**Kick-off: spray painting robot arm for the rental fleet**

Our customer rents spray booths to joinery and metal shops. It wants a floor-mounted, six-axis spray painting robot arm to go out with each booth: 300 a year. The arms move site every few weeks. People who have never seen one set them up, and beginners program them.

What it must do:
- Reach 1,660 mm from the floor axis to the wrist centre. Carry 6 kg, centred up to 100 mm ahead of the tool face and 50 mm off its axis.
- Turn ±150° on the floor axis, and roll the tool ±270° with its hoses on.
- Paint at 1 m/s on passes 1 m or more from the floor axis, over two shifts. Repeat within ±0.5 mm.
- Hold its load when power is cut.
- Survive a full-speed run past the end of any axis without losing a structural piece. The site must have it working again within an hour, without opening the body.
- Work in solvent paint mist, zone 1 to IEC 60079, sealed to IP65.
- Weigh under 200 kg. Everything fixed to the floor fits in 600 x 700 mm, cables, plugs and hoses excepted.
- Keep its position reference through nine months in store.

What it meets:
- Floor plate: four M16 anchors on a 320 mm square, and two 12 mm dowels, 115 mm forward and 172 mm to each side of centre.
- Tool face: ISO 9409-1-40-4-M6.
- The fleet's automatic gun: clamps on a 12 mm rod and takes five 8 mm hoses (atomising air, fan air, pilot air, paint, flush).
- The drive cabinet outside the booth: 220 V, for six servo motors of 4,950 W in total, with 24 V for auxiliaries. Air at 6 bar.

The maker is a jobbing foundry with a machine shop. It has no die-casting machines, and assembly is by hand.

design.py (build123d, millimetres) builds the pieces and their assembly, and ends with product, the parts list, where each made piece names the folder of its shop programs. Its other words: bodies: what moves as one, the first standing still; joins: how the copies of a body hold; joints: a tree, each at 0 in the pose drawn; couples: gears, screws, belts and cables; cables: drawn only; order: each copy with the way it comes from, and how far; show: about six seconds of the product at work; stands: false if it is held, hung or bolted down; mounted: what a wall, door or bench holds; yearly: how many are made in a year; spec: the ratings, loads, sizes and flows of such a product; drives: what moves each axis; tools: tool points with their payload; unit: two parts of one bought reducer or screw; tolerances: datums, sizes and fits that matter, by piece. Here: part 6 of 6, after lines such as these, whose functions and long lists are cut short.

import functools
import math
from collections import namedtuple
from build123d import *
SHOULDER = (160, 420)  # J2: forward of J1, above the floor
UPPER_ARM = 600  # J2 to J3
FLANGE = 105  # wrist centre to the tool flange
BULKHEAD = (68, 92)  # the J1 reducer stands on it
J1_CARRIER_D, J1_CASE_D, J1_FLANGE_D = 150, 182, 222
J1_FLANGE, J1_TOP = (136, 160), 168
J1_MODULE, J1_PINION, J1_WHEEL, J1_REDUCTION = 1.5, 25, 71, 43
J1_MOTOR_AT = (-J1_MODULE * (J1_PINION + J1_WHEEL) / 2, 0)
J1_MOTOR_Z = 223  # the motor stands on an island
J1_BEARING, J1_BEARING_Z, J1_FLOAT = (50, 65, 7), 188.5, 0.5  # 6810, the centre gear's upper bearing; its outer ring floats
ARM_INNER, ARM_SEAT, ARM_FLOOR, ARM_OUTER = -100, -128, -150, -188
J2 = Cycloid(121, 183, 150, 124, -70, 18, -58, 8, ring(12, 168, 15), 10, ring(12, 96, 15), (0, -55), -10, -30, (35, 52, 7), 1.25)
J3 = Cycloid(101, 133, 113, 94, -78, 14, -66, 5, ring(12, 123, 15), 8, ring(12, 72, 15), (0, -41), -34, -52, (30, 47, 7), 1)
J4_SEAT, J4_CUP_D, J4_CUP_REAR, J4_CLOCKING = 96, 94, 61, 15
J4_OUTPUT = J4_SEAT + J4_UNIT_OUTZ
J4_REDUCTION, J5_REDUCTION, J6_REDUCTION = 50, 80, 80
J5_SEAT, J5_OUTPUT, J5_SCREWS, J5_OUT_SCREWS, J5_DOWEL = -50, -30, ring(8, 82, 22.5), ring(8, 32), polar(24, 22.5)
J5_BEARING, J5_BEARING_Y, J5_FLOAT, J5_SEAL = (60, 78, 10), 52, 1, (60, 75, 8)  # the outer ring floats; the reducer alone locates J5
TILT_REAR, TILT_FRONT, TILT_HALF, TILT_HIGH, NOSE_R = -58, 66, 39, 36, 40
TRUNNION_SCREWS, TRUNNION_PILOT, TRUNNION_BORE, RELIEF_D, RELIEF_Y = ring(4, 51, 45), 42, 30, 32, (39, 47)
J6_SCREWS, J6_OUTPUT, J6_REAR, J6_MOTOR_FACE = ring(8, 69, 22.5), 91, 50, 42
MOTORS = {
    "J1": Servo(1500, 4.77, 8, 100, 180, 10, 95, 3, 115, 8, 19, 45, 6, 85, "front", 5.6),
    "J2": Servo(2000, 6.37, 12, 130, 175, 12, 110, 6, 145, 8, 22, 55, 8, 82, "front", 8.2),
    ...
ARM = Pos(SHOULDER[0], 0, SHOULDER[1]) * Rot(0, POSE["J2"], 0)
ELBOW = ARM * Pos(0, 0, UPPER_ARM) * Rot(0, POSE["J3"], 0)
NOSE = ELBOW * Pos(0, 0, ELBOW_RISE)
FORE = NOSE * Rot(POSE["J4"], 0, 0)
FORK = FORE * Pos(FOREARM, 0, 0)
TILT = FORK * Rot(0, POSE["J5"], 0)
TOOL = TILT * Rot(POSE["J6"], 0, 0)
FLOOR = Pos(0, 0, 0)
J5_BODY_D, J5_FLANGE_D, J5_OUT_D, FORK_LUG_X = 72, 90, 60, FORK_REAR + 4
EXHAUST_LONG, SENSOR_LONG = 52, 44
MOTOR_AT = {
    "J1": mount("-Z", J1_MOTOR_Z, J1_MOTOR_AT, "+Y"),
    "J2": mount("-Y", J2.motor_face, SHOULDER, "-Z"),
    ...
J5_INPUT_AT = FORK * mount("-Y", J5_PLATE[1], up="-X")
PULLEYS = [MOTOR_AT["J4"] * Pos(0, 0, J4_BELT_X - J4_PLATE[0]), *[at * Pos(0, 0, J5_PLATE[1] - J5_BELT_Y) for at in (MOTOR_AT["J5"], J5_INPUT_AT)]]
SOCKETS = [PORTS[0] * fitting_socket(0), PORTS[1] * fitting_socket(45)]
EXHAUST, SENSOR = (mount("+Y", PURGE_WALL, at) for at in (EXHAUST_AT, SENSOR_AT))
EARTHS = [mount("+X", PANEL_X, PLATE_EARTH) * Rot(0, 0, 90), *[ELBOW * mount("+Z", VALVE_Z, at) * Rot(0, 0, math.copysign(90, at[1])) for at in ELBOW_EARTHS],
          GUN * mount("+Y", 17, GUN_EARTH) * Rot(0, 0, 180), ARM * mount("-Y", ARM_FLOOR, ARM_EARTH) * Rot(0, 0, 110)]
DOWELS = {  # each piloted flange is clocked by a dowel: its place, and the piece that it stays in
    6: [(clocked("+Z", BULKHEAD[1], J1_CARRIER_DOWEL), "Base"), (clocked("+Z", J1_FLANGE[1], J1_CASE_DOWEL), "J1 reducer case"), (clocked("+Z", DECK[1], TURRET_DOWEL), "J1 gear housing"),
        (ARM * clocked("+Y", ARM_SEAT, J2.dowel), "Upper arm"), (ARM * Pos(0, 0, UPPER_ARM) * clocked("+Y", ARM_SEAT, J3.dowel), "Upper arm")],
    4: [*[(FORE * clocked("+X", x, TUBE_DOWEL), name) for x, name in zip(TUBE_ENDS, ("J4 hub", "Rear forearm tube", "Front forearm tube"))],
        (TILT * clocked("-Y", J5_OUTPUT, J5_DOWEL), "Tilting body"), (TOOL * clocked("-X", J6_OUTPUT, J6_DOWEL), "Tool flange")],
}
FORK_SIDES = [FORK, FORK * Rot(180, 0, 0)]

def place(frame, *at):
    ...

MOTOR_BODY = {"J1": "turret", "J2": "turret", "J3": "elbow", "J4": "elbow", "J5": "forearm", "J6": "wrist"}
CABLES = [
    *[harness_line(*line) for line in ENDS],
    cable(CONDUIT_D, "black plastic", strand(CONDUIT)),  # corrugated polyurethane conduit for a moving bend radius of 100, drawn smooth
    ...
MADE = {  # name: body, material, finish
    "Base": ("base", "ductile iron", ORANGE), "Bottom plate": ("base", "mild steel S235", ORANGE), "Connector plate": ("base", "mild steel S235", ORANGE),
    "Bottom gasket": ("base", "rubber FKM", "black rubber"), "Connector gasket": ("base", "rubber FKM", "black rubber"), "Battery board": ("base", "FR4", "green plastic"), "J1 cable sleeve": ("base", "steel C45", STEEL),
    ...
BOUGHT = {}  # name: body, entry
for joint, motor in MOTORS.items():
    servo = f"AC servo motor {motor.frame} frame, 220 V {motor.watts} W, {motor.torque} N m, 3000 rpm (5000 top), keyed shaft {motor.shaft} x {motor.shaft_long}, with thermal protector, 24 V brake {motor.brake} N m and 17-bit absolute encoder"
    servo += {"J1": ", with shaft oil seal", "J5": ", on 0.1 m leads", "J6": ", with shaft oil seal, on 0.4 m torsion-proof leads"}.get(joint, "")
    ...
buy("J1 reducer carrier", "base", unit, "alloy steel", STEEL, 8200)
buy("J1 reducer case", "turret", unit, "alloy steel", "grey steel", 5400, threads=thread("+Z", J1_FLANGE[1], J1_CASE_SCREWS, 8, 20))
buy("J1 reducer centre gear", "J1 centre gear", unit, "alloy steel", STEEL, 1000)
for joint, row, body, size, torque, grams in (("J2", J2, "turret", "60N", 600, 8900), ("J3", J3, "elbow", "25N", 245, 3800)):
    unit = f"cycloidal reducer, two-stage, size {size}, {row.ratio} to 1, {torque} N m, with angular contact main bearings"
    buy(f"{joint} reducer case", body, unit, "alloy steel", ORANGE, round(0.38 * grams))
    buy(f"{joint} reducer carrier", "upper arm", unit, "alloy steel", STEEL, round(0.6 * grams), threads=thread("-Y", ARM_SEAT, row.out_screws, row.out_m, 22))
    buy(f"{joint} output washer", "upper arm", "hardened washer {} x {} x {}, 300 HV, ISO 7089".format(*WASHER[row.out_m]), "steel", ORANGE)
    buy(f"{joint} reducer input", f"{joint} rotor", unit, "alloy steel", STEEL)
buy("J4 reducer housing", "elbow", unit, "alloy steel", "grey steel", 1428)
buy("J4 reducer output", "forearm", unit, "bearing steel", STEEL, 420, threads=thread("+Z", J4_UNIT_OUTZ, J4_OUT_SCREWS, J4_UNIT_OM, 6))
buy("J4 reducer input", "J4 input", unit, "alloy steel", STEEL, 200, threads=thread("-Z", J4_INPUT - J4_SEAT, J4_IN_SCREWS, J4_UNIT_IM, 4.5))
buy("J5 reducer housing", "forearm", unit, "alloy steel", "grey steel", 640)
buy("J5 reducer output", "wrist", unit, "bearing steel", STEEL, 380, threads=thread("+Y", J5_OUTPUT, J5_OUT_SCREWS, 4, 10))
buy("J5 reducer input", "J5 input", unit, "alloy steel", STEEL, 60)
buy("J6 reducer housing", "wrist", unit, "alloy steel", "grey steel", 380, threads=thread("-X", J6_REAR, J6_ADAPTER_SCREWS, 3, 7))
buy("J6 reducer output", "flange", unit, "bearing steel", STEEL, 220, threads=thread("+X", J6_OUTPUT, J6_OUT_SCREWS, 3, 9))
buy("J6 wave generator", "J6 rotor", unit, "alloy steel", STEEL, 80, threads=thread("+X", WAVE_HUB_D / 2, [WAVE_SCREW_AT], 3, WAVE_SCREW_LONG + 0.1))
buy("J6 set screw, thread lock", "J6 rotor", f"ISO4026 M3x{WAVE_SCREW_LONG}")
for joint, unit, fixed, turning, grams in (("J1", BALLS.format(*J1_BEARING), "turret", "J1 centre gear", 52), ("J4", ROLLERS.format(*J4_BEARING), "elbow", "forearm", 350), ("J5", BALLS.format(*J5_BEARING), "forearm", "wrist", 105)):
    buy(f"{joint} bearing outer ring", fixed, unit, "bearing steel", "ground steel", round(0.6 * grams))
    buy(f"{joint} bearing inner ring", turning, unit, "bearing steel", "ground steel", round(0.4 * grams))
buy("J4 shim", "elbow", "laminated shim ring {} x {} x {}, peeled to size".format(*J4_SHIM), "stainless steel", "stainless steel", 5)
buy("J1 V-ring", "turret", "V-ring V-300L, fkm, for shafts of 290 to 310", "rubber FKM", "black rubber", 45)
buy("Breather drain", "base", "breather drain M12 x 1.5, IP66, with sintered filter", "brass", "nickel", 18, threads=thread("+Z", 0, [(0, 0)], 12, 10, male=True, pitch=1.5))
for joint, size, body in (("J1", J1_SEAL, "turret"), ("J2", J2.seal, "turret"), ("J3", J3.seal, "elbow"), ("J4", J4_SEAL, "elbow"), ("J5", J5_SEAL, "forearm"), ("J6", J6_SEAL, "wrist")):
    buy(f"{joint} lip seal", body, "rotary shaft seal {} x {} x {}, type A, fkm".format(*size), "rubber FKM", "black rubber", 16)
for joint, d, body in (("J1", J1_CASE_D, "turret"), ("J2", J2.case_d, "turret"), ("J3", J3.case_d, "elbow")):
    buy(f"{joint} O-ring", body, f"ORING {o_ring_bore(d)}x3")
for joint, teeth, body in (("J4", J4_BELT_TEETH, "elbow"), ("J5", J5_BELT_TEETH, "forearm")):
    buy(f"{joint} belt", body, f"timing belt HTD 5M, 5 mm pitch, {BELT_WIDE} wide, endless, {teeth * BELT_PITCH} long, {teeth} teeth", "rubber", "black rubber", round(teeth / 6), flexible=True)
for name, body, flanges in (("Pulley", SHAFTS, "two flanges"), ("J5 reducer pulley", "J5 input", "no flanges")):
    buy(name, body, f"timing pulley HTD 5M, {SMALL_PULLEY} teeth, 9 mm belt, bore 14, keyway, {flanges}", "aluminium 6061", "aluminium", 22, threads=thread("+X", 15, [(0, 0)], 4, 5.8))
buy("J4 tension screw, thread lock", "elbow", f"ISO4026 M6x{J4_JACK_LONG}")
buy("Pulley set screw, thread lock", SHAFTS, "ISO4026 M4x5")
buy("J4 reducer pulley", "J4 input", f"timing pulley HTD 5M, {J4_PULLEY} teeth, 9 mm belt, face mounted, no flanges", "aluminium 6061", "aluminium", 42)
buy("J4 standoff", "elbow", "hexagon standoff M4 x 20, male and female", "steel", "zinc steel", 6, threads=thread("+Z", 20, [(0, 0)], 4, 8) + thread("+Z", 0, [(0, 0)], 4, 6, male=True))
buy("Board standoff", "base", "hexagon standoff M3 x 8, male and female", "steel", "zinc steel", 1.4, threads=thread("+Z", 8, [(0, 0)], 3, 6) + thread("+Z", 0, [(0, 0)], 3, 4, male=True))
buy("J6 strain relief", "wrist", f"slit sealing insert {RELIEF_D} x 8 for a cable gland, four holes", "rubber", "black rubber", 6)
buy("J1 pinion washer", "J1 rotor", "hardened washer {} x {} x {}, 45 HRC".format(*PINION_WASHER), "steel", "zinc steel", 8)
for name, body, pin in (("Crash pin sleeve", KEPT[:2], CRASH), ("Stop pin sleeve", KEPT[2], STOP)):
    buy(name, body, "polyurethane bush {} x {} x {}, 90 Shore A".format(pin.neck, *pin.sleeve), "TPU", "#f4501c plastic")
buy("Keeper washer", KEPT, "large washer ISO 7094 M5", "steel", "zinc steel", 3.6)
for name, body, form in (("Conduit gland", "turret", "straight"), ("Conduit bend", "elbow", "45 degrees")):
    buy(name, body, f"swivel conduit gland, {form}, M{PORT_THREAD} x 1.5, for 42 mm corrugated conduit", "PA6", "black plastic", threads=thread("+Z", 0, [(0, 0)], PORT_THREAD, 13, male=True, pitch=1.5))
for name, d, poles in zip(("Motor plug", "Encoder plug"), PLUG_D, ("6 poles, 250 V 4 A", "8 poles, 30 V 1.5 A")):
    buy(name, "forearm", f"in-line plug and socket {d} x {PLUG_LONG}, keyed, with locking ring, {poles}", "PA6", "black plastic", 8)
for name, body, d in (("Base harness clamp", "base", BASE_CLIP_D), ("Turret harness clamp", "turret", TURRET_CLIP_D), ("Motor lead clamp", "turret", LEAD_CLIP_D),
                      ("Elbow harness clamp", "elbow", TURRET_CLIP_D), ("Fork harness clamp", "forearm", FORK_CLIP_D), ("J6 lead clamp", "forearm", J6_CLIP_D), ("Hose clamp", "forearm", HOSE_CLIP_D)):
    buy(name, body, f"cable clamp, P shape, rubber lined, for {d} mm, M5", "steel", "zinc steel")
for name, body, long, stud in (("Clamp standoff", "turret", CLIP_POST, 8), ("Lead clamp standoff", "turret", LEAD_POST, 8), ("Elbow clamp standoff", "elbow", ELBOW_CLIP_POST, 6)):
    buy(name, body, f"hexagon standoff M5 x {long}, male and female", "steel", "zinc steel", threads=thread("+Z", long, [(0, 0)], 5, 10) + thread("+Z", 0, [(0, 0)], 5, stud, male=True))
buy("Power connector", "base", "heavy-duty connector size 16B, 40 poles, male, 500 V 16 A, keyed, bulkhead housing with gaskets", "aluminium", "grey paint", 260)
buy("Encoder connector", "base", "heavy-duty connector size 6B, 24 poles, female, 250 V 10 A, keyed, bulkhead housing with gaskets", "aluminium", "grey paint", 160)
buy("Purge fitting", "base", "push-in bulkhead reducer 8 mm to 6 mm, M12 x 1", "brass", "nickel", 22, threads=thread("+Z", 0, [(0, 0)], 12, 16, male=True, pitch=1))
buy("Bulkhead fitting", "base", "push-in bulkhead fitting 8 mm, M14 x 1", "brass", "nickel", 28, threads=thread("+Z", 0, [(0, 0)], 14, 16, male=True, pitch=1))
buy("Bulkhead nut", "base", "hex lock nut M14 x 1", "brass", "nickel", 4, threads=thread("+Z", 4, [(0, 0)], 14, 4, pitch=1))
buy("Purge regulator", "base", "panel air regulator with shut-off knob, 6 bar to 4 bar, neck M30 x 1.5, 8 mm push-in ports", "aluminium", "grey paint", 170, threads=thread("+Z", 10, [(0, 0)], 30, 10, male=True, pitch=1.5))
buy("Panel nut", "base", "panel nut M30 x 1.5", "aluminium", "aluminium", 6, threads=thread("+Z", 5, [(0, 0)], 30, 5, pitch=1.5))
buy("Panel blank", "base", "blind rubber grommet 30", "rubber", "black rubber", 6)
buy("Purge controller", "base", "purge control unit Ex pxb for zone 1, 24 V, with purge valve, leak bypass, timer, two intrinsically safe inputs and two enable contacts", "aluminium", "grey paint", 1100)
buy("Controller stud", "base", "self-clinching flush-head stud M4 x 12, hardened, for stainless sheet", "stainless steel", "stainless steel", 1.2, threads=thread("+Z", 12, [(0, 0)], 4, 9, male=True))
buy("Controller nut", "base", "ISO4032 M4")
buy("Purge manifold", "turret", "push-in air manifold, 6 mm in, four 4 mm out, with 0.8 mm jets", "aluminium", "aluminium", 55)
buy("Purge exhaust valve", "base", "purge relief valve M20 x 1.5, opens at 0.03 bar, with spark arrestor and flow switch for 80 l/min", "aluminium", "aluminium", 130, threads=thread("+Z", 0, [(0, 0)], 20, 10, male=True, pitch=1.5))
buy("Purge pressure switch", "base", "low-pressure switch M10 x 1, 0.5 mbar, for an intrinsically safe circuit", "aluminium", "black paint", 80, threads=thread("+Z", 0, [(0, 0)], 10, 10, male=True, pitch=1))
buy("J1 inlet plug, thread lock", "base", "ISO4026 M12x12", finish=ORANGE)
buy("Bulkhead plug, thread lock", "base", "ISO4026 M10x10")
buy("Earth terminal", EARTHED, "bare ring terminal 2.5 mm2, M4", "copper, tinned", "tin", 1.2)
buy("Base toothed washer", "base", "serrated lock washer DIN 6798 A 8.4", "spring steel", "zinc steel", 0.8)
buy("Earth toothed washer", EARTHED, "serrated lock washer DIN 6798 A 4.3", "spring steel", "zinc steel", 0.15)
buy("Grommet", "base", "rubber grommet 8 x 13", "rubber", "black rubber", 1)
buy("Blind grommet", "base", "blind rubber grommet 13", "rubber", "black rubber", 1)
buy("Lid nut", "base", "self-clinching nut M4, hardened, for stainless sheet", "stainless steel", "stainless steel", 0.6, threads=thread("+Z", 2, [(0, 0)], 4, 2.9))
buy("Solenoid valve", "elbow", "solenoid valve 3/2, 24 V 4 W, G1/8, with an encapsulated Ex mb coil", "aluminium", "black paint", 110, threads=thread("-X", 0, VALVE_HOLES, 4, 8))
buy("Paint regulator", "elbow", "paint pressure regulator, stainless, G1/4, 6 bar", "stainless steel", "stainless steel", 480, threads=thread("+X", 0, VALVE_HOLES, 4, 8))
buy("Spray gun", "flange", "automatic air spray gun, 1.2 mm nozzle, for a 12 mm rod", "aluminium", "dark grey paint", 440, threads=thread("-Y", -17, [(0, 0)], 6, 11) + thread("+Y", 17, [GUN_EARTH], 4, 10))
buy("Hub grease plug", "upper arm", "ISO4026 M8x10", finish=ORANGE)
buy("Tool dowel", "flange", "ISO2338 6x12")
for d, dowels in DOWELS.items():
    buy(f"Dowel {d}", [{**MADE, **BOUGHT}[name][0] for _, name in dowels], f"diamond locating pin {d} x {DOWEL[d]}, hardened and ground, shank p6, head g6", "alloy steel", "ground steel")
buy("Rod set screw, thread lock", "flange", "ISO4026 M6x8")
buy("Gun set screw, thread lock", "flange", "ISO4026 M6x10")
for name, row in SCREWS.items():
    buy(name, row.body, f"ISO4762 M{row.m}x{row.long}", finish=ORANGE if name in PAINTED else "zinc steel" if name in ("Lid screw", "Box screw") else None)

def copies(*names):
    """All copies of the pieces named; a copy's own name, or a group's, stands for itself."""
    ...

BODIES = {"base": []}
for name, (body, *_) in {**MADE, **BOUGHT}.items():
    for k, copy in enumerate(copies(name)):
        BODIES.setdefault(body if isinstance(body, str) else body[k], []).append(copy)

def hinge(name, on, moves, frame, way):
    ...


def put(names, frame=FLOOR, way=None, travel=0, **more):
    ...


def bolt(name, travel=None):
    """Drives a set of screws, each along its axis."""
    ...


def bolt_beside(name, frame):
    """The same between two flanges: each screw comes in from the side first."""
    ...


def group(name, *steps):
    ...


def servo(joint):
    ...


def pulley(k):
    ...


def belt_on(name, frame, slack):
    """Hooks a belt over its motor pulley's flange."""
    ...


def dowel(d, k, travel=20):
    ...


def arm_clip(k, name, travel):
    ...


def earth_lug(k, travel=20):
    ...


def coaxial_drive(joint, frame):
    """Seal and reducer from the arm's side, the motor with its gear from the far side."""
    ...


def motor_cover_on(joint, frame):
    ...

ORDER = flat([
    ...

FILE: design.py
    group("elbow", put("Elbow housing"), coaxial_drive("J3", ELBOW), put("Conduit bend", ELBOW, "-Y", 40),
          group("J4 reducer", put("J4 motor adapter"), put(["J4 reducer housing", "J4 reducer output", "J4 reducer input"], NOSE, "+X", 50), put("J4 reducer pulley", NOSE, "-X", 20), bolt("J4 pulley screw, thread lock"), put("J4 standoff", NOSE, "-X", 20)),
          put("@J4 reducer", NOSE, "+X", 70), put("J4 collar", NOSE, "+X", 40), bolt("J4 collar screw", 70),
          group("J4 motor", servo("J4"), put("J4 tension plate", NOSE, "+X", 30), bolt("J4 motor screw"), put("Elbow clamp standoff", NOSE, "-X", 20), pulley(0), belt_on("J4 belt", PULLEYS[0], "-Y")), put("@J4 motor", NOSE, "-X", 170),
          put("J4 tension screw, thread lock", NOSE, "+Z", 40), bolt("J4 plate screw", 150),
          put("J4 shim", NOSE, "+X", 30), group("J4 bearing", put("J4 output ring"), put(["J4 bearing outer ring", "J4 bearing inner ring"], NOSE, "+X", 30)), put("@J4 bearing", NOSE, "+X", 40),
          group("J4 cap", put("J4 bearing cap"), put("J4 lip seal", NOSE, "+X", 20)), put("@J4 cap", NOSE, "+X", 20), bolt("J4 cap screw"),
          group("J4 hub", put("J4 hub"), put("J4 cable sleeve", NOSE, "+X", 140), bolt("J4 sleeve screw, thread lock")), put("@J4 hub", NOSE, "+X", 120), bolt("J4 hub screw", 60)),
    put("@elbow", ELBOW, "+Y", 130), put("J3 output washer", ARM, "-Y", 60), bolt("J3 output screw", 80), put("Hub grease plug", ARM, "-Y", 55),
    dowel(4, 0), put("Rear forearm tube", FORE, "+X", 20), bolt_beside("Rear tube screw", FORE), dowel(4, 1), put("Front forearm tube", FORE, "+X", 20), bolt_beside("Front tube screw", FORE), dowel(4, 2),

    group("wrist", put("Wrist fork"), put("J5 lip seal", FORK, "+Y", 30), group("tilting body", put("Tilting body"), dowel(4, 3)), put("@tilting body", TILT, "+X", 140),
          put(["J5 reducer housing", "J5 reducer output", "J5 reducer input"], FORK, "-Y", 50), bolt("J5 case screw, thread lock"), bolt("J5 output screw", 120),
          group("trunnion", put("J5 trunnion"), put(["J5 bearing outer ring", "J5 bearing inner ring"], FORK, "-Y", 40)), put("@trunnion", FORK, "+Y", 40), bolt("Trunnion screw"), pulley(2),
          group("J5 motor", servo("J5"), put("J5 tension plate", FORK, "-Y", 30), bolt("J5 motor screw"), pulley(1), belt_on("J5 belt", PULLEYS[1], "+Y")), put("@J5 motor", FORK, "-Y", 130), bolt("J5 plate screw"),
          group("J6 drive", servo("J6"), put("J6 motor adapter", TILT, "+X", 30), bolt("J6 motor screw"), put("J6 wave generator", TILT, "+X", 20), put("J6 set screw, thread lock", MOTOR_AT["J6"], "+X", 20),
                put(["J6 reducer housing", "J6 reducer output"], TILT, "+X", 30), bolt("J6 adapter screw")),
          put("@J6 drive", TILT, "+X", 130), group("nose", put("Nose cap"), put("J6 lip seal", TILT, "+X", 15)), put("@nose", TILT, "+X", 40), bolt("Nose cap screw"),
          group("tool flange", put("Tool flange"), dowel(4, 4), put("Tool dowel", TOOL, "+X", 20)), put("@tool flange", TOOL, "+X", 20), bolt("Tool flange screw"),
          put("J6 strain relief", FORK, "+Y", 40), put("Harness bracket-2", FORK, "-X", 20), bolt("Fork bracket screw", 85), put(["Motor plug-1", "Encoder plug-1"], FORK, "-X", 80), arm_clip(1, "Fork harness clamp", 20)),
    group("connector plate", put("Connector plate"), put(["Power connector", "Encoder connector"], FLOOR, "-X", 30), bolt("Connector screw, thread lock"), put("Purge fitting", FLOOR, "-X", 30), earth_lug(0), bolt("Plate earth screw"),
          put("Harness bracket-1", FLOOR, "+X", 20), bolt("Harness bracket screw, thread lock", 85), put("Base harness clamp", FLOOR, "-Z", 50), bolt("Base clamp screw, thread lock", 55)),
    put("Connector gasket", FLOOR, "-X", 20), put("@connector plate", FLOOR, "-X", 95), bolt("Connector plate screw"),
    put("@wrist", FORE, "+X", 100), bolt_beside("Fork screw", FORE), put("Motor plug-2", FORK, "+Y", 20), put("Encoder plug-2", FORK, "+Y", 20), arm_clip(2, "J6 lead clamp", 20), arm_clip(0, "Elbow harness clamp", 130),
    group("battery", put("Battery cover"), put("Board standoff", FLOOR, "+X", 20), put("Battery board", FLOOR, "+X", 20), bolt("Board screw")), put("Battery gasket", FLOOR, "-X", 50), put("@battery", FLOOR, "-X", 70), bolt("Battery cover screw"),
    put("Conduit liner-1", ARM, "-Y", 40), put("Conduit liner-2", ARM, "-Y", 20), put("Conduit clamp", ARM, "-Y", 20), bolt("Clamp screw"), put("Turret gasket", FLOOR, "+Z", 200), put("Turret cover", FLOOR, "+Z", 200), bolt("Turret cover screw", 200),
    motor_cover_on("J2", FLOOR), motor_cover_on("J3", ELBOW),
    put("Elbow gasket", ELBOW, "-X", 20), put("Elbow cover", ELBOW, "-X", 20), bolt("Elbow cover screw"), put("Wrist cap gasket", TILT, "-X", 30), put("Wrist cap", TILT, "-X", 30), bolt("Wrist cap screw"),
    *[[put(f"Fork gasket-{k + 1}", side, "+Y", 30), put(f"Fork cover-{k + 1}", side, "+Y", 30)] for k, side in enumerate(FORK_SIDES)], bolt("Fork cover screw", 35),
    put("Valve bracket", ELBOW, "+Z", 20), bolt("Bracket screw, thread lock", 70), put("Solenoid valve", ELBOW, "+Z", 60), bolt("Solenoid screw"), put("Paint regulator", ELBOW, "+Z", 60), bolt("Regulator screw"),
    group("gun bracket", put("Gun adapter"), put("Gun post", TOOL, "+X", 20), bolt("Gun post screw")), put("@gun bracket", TOOL, "+X", 20), bolt("Gun adapter screw, thread lock"),
    put("Gun rod", TOOL, "+Z", 60), put("Rod set screw, thread lock", TOOL, "+X", 20), put("Spray gun", TOOL, "+Z", 50), put("Gun set screw, thread lock", TOOL, "-Y", 20),
    *[earth_lug(k, 45) for k in range(1, len(EARTHS))], bolt("Bonding screw"), arm_clip(3, "Hose clamp", 30),
    group("purge box", put("Box floor"), put("Controller stud", FLOOR, "-Z", 20), put("Box wall-1", FLOOR, "+Z", 20), put("Box wall-2", FLOOR, "+Z", 270), put("Box bracket", FLOOR, "+Y", 20), put(["Blind grommet", "Grommet-3"], FLOOR, "+X", 10), put(["Grommet-1", "Grommet-2"], FLOOR, "-X", 10),
          put("Purge controller", FLOOR, "+Z", 270), put("Controller nut", FLOOR, "+Z", 270), put("Panel blank", FLOOR, "-X", 10),
          put("Purge regulator", path=[[-45, 0, 0], [0, 0, 130]]), put("Panel nut", FLOOR, "+X", 45),
          group("box lid", put("Box lid"), put(["Lid nut-1", "Lid nut-2"], FLOOR, "-X", 10), put(["Lid nut-3", "Lid nut-4"], FLOOR, "+X", 10), put("Bulkhead fitting", FLOOR, "+Z", 30), put("Bulkhead nut", FLOOR, "-Z", 30)),
          put("@box lid", FLOOR, "+Z", 80), bolt("Lid screw")),
    put("@purge box", path=[[0, 0, 10], [0, -60, 0]]), bolt("Box screw"),
])


def reducer_seat(face, bore_wall, *others, position=0.02):
    """A reducer seats on a face and centres in an H7 bore, which is bored or milled with cutter compensation, and gauged; other bores are held in position to these."""
    return {"general": "ISO 2768-mK", "datums": [face, bore_wall], "features": [{"at": bore_wall, "size": "H7", "ra": 1.6}, *[{"at": at, "size": "H7", "position": position, "ra": 1.6} for at in others]]}


TOLERANCES = {
    "Base": reducer_seat([J1_CARRIER_D / 3, 0, BULKHEAD[1]], [J1_CARRIER_D / 2, 0, BULKHEAD[1] + 2]),
    "J1 gear housing": reducer_seat([0, J1_CASE_D / 2 + 10, J1_FLANGE[1]], [0, J1_CASE_D / 2, J1_FLANGE[1] + 6], [0, J1_BEARING[1] / 2, J1_BEARING_Z + 4],
                                    [J1_MOTOR_AT[0], MOTORS["J1"].pilot / 2, J1_MOTOR_Z - 2], position=0.05),  # J1's backlash is 0.16 +/- 0.04
    "Turret": reducer_seat([SHOULDER[0] + J2.case_d / 2 + 8, J2.seat, SHOULDER[1]], [SHOULDER[0] + J2.case_d / 2, J2.seat + 6, SHOULDER[1]],
                           [SHOULDER[0] + MOTORS["J2"].pilot / 2, J2.motor_face - 3, SHOULDER[1]], position=0.03),
    "Elbow housing": reducer_seat([0, J3.seat, -J3.case_d / 2 - 5], [0, J3.seat + 6, -J3.case_d / 2], [0, J3.motor_face - 2, -MOTORS["J3"].pilot / 2], position=0.03),
    "Upper arm": reducer_seat([J2.carrier_d / 2 - 4, ARM_SEAT, 0], [J2.carrier_d / 2, ARM_SEAT + 2, 0], [J3.carrier_d / 2, ARM_SEAT + 2, UPPER_ARM], position=0.1),
    "Wrist fork": reducer_seat([J5_BODY_D / 2 + 4, J5_SEAT, 0], [J5_BODY_D / 2, J5_SEAT + 4, 0], [J5_BEARING[1] / 2, J5_BEARING_Y + 5, 0], position=0.03),
    "Tilting body": reducer_seat([-J5_OUT_D / 2 + 5, J5_OUTPUT, 0], [J5_OUT_D / 2, J5_OUTPUT - 4, 0], [TRUNNION_PILOT / 2, TILT_HALF - 3, 0], position=0.03),
}

product = {
    "name": "Six-axis spray painting robot arm",
    "yearly": 300,
    "pieces": {**{name: {"folder": name.lower().replace(" ", "_"), "material": material, "finish": finish} for name, (_, material, finish) in MADE.items()}, **{name: entry for name, (_, entry) in BOUGHT.items()}},
    "bodies": BODIES,
    "joins": [
        ["J1 cable sleeve-1", "Base-1", "press"], ["J1 cable bush-1", "J1 gear housing-1", "press"], ["J6 strain relief-1", "J5 trunnion-1", "press"], ["Tool dowel-1", "Tool flange-1", "press"],
        ["J1 lip seal-1", "J1 gear housing-1", "press"], ["J2 lip seal-1", "Turret-1", "press"], ["J3 lip seal-1", "Elbow housing-1", "press"], ["J6 lip seal-1", "Nose cap-1", "press"],
        ["J4 lip seal-1", "J4 bearing cap-1", "press"], ["J1 V-ring-1", "J1 gear housing-1", "press"], ["J5 lip seal-1", "Wrist fork-1", "press"],
        ["J1 bearing inner ring-1", "J1 reducer centre gear-1", "press"], ["J4 bearing inner ring-1", "J4 output ring-1", "press"], ["J5 bearing inner ring-1", "J5 trunnion-1", "press"],
        *[[sleeve, pin, "press"] for sleeve, pin in zip(copies("Crash pin sleeve", "Stop pin sleeve"), copies("Crash pin", "Stop pin"))],
        *[[copy, f"{name}-1", "press"] for d, dowels in DOWELS.items() for copy, (_, name) in zip(copies(f"Dowel {d}"), dowels)],
        ["Box wall-1", "Box wall-2", "weld"], ["Box bracket-1", "Box wall-2", "weld"], *[[wall, "Box floor-1", "weld"] for wall in copies("Box wall")],  # TIG
        *[[nut, "Box lid-1", "press"] for nut in copies("Lid nut")], *[[stud, "Box floor-1", "press"] for stud in copies("Controller stud")],  # clinched: the sheet flows into an undercut, which is undrawn
    ],
    "joints": [
        hinge("J1", "base", "turret", Pos(0, 0, J1_FLANGE[0]), "+Z"), hinge("J2", "turret", "upper arm", ARM * Pos(0, J2.seat, 0), "+Y"), hinge("J3", "upper arm", "elbow", ELBOW * Pos(0, J3.seat, 0), "+Y"),
        hinge("J4", "elbow", "forearm", FORE * Pos(J4_OUTPUT, 0, 0), "+X"), hinge("J5", "forearm", "wrist", FORK, "+Y"), hinge("J6", "wrist", "flange", TOOL * Pos(J6_OUTPUT, 0, 0), "+X"),
        hinge("J1 centre gear", "turret", "J1 centre gear", Pos(0, 0, J1_TOP), "+Z"), hinge("J1 rotor", "turret", "J1 rotor", MOTOR_AT["J1"], "-Z"),
        *[hinge(f"{joint} rotor", MOTOR_BODY[joint], f"{joint} rotor", MOTOR_AT[joint], way) for joint, way in (("J2", "-Z"), ("J3", "-Z"), ("J4", "+Z"), ("J5", "-Z"), ("J6", "+Z"))],
        hinge("J4 input", "elbow", "J4 input", NOSE * Pos(J4_SEAT, 0, 0), "+X"), hinge("J5 input", "forearm", "J5 input", J5_INPUT_AT, "-Z"),
    ],
    "couples": [
        {"follows": "J1 centre gear", "drive": "J1", "ratio": -J1_REDUCTION, "between": copies("J1 reducer centre gear", "J1 reducer carrier"), "unit": True},
        {"follows": "J1 rotor", "drive": "J1 centre gear", "ratio": -J1_WHEEL / J1_PINION, "between": copies("J1 pinion", "J1 reducer centre gear")},
        {"follows": "J2 rotor", "drive": "J2", "ratio": J2.ratio, "between": copies("J2 reducer input", "J2 reducer carrier"), "unit": True},
        {"follows": "J3 rotor", "drive": "J3", "ratio": -J3.ratio, "between": copies("J3 reducer input", "J3 reducer carrier"), "unit": True},
        {"follows": "J4 input", "drive": "J4", "ratio": -J4_REDUCTION, "between": copies("J4 reducer input", "J4 reducer output"), "unit": True},
        {"follows": "J4 rotor", "drive": "J4 input", "between": ["Pulley-1", "J4 reducer pulley-1"], "belt": "J4 belt-1"},
        {"follows": "J5 input", "drive": "J5", "ratio": -J5_REDUCTION, "between": copies("J5 reducer input", "J5 reducer output"), "unit": True},
        {"follows": "J5 rotor", "drive": "J5 input", "between": ["Pulley-2", "J5 reducer pulley-1"], "belt": "J5 belt-1"},
        {"follows": "J6 rotor", "drive": "J6", "ratio": -J6_REDUCTION, "between": copies("J6 wave generator", "J6 reducer output"), "unit": True},
    ],
    "drives": [{"joint": joint, "by": copies(f"{joint} motor stator", f"{joint} motor rotor"), "rated": rated, "peak": peak, "speed": speed, "brake": True}
               for joint, rated, peak, speed in (("J1", 460, 1200, 160), ("J2", 600, 1500, 176), ("J3", 190, 570, 192), ("J4", 39, 98, 392), ("J5", 34, 74, 375), ("J6", 17.8, 43, 375))],
    "tools": [{"on": "Tool flange-1", "at": list(place(TOOL, FLANGE, 0, 0)), "payload_kg": 6}],
    "cables": CABLES,
    "order": ORDER,
    "show": [
        {"move": {"J1": 35, "J2": 8, "J3": -22, "J4": -35, "J5": -35, "J6": 90}, "seconds": 1.2},
        {"move": {"J1": -30, "J2": 8, "J3": -22, "J4": -80, "J5": -35, "J6": 0}, "seconds": 1.2},
        {"move": {"J1": 35, "J2": 22, "J3": -8, "J4": 10, "J5": -60, "J6": -90}, "seconds": 1.2},
        {"move": {"J1": -30, "J2": 34, "J3": 4, "J4": -80, "J5": -125, "J6": 0}, "seconds": 1.2},
        {"move": {"J1": 0, "J2": 0, "J3": 0, "J4": 0, "J5": 0, "J6": 0}, "seconds": 1.4},
    ],
    "tolerances": TOLERANCES,
    "stands": False,
    "mounted": ["Base-1"],
    "spec": {"grams": 155000, "volts": 220, "watts": 4950, "ip": 65,
             "flows": [{"of": "air", "bar": 0.03, "in": list(place(TILT, TILT_REAR + 3, 26, 0)), "out": list(place(SOCKETS[1], 0, 0, 2)), "bore": 4},  # the purge air's way back, before and after the conduit
                       {"of": "air", "bar": 0.03, "in": list(place(SOCKETS[0], 0, 0, 2)), "out": list(place(EXHAUST, 0, 0, EXHAUST_LONG - 3)), "bore": 12}]},
}
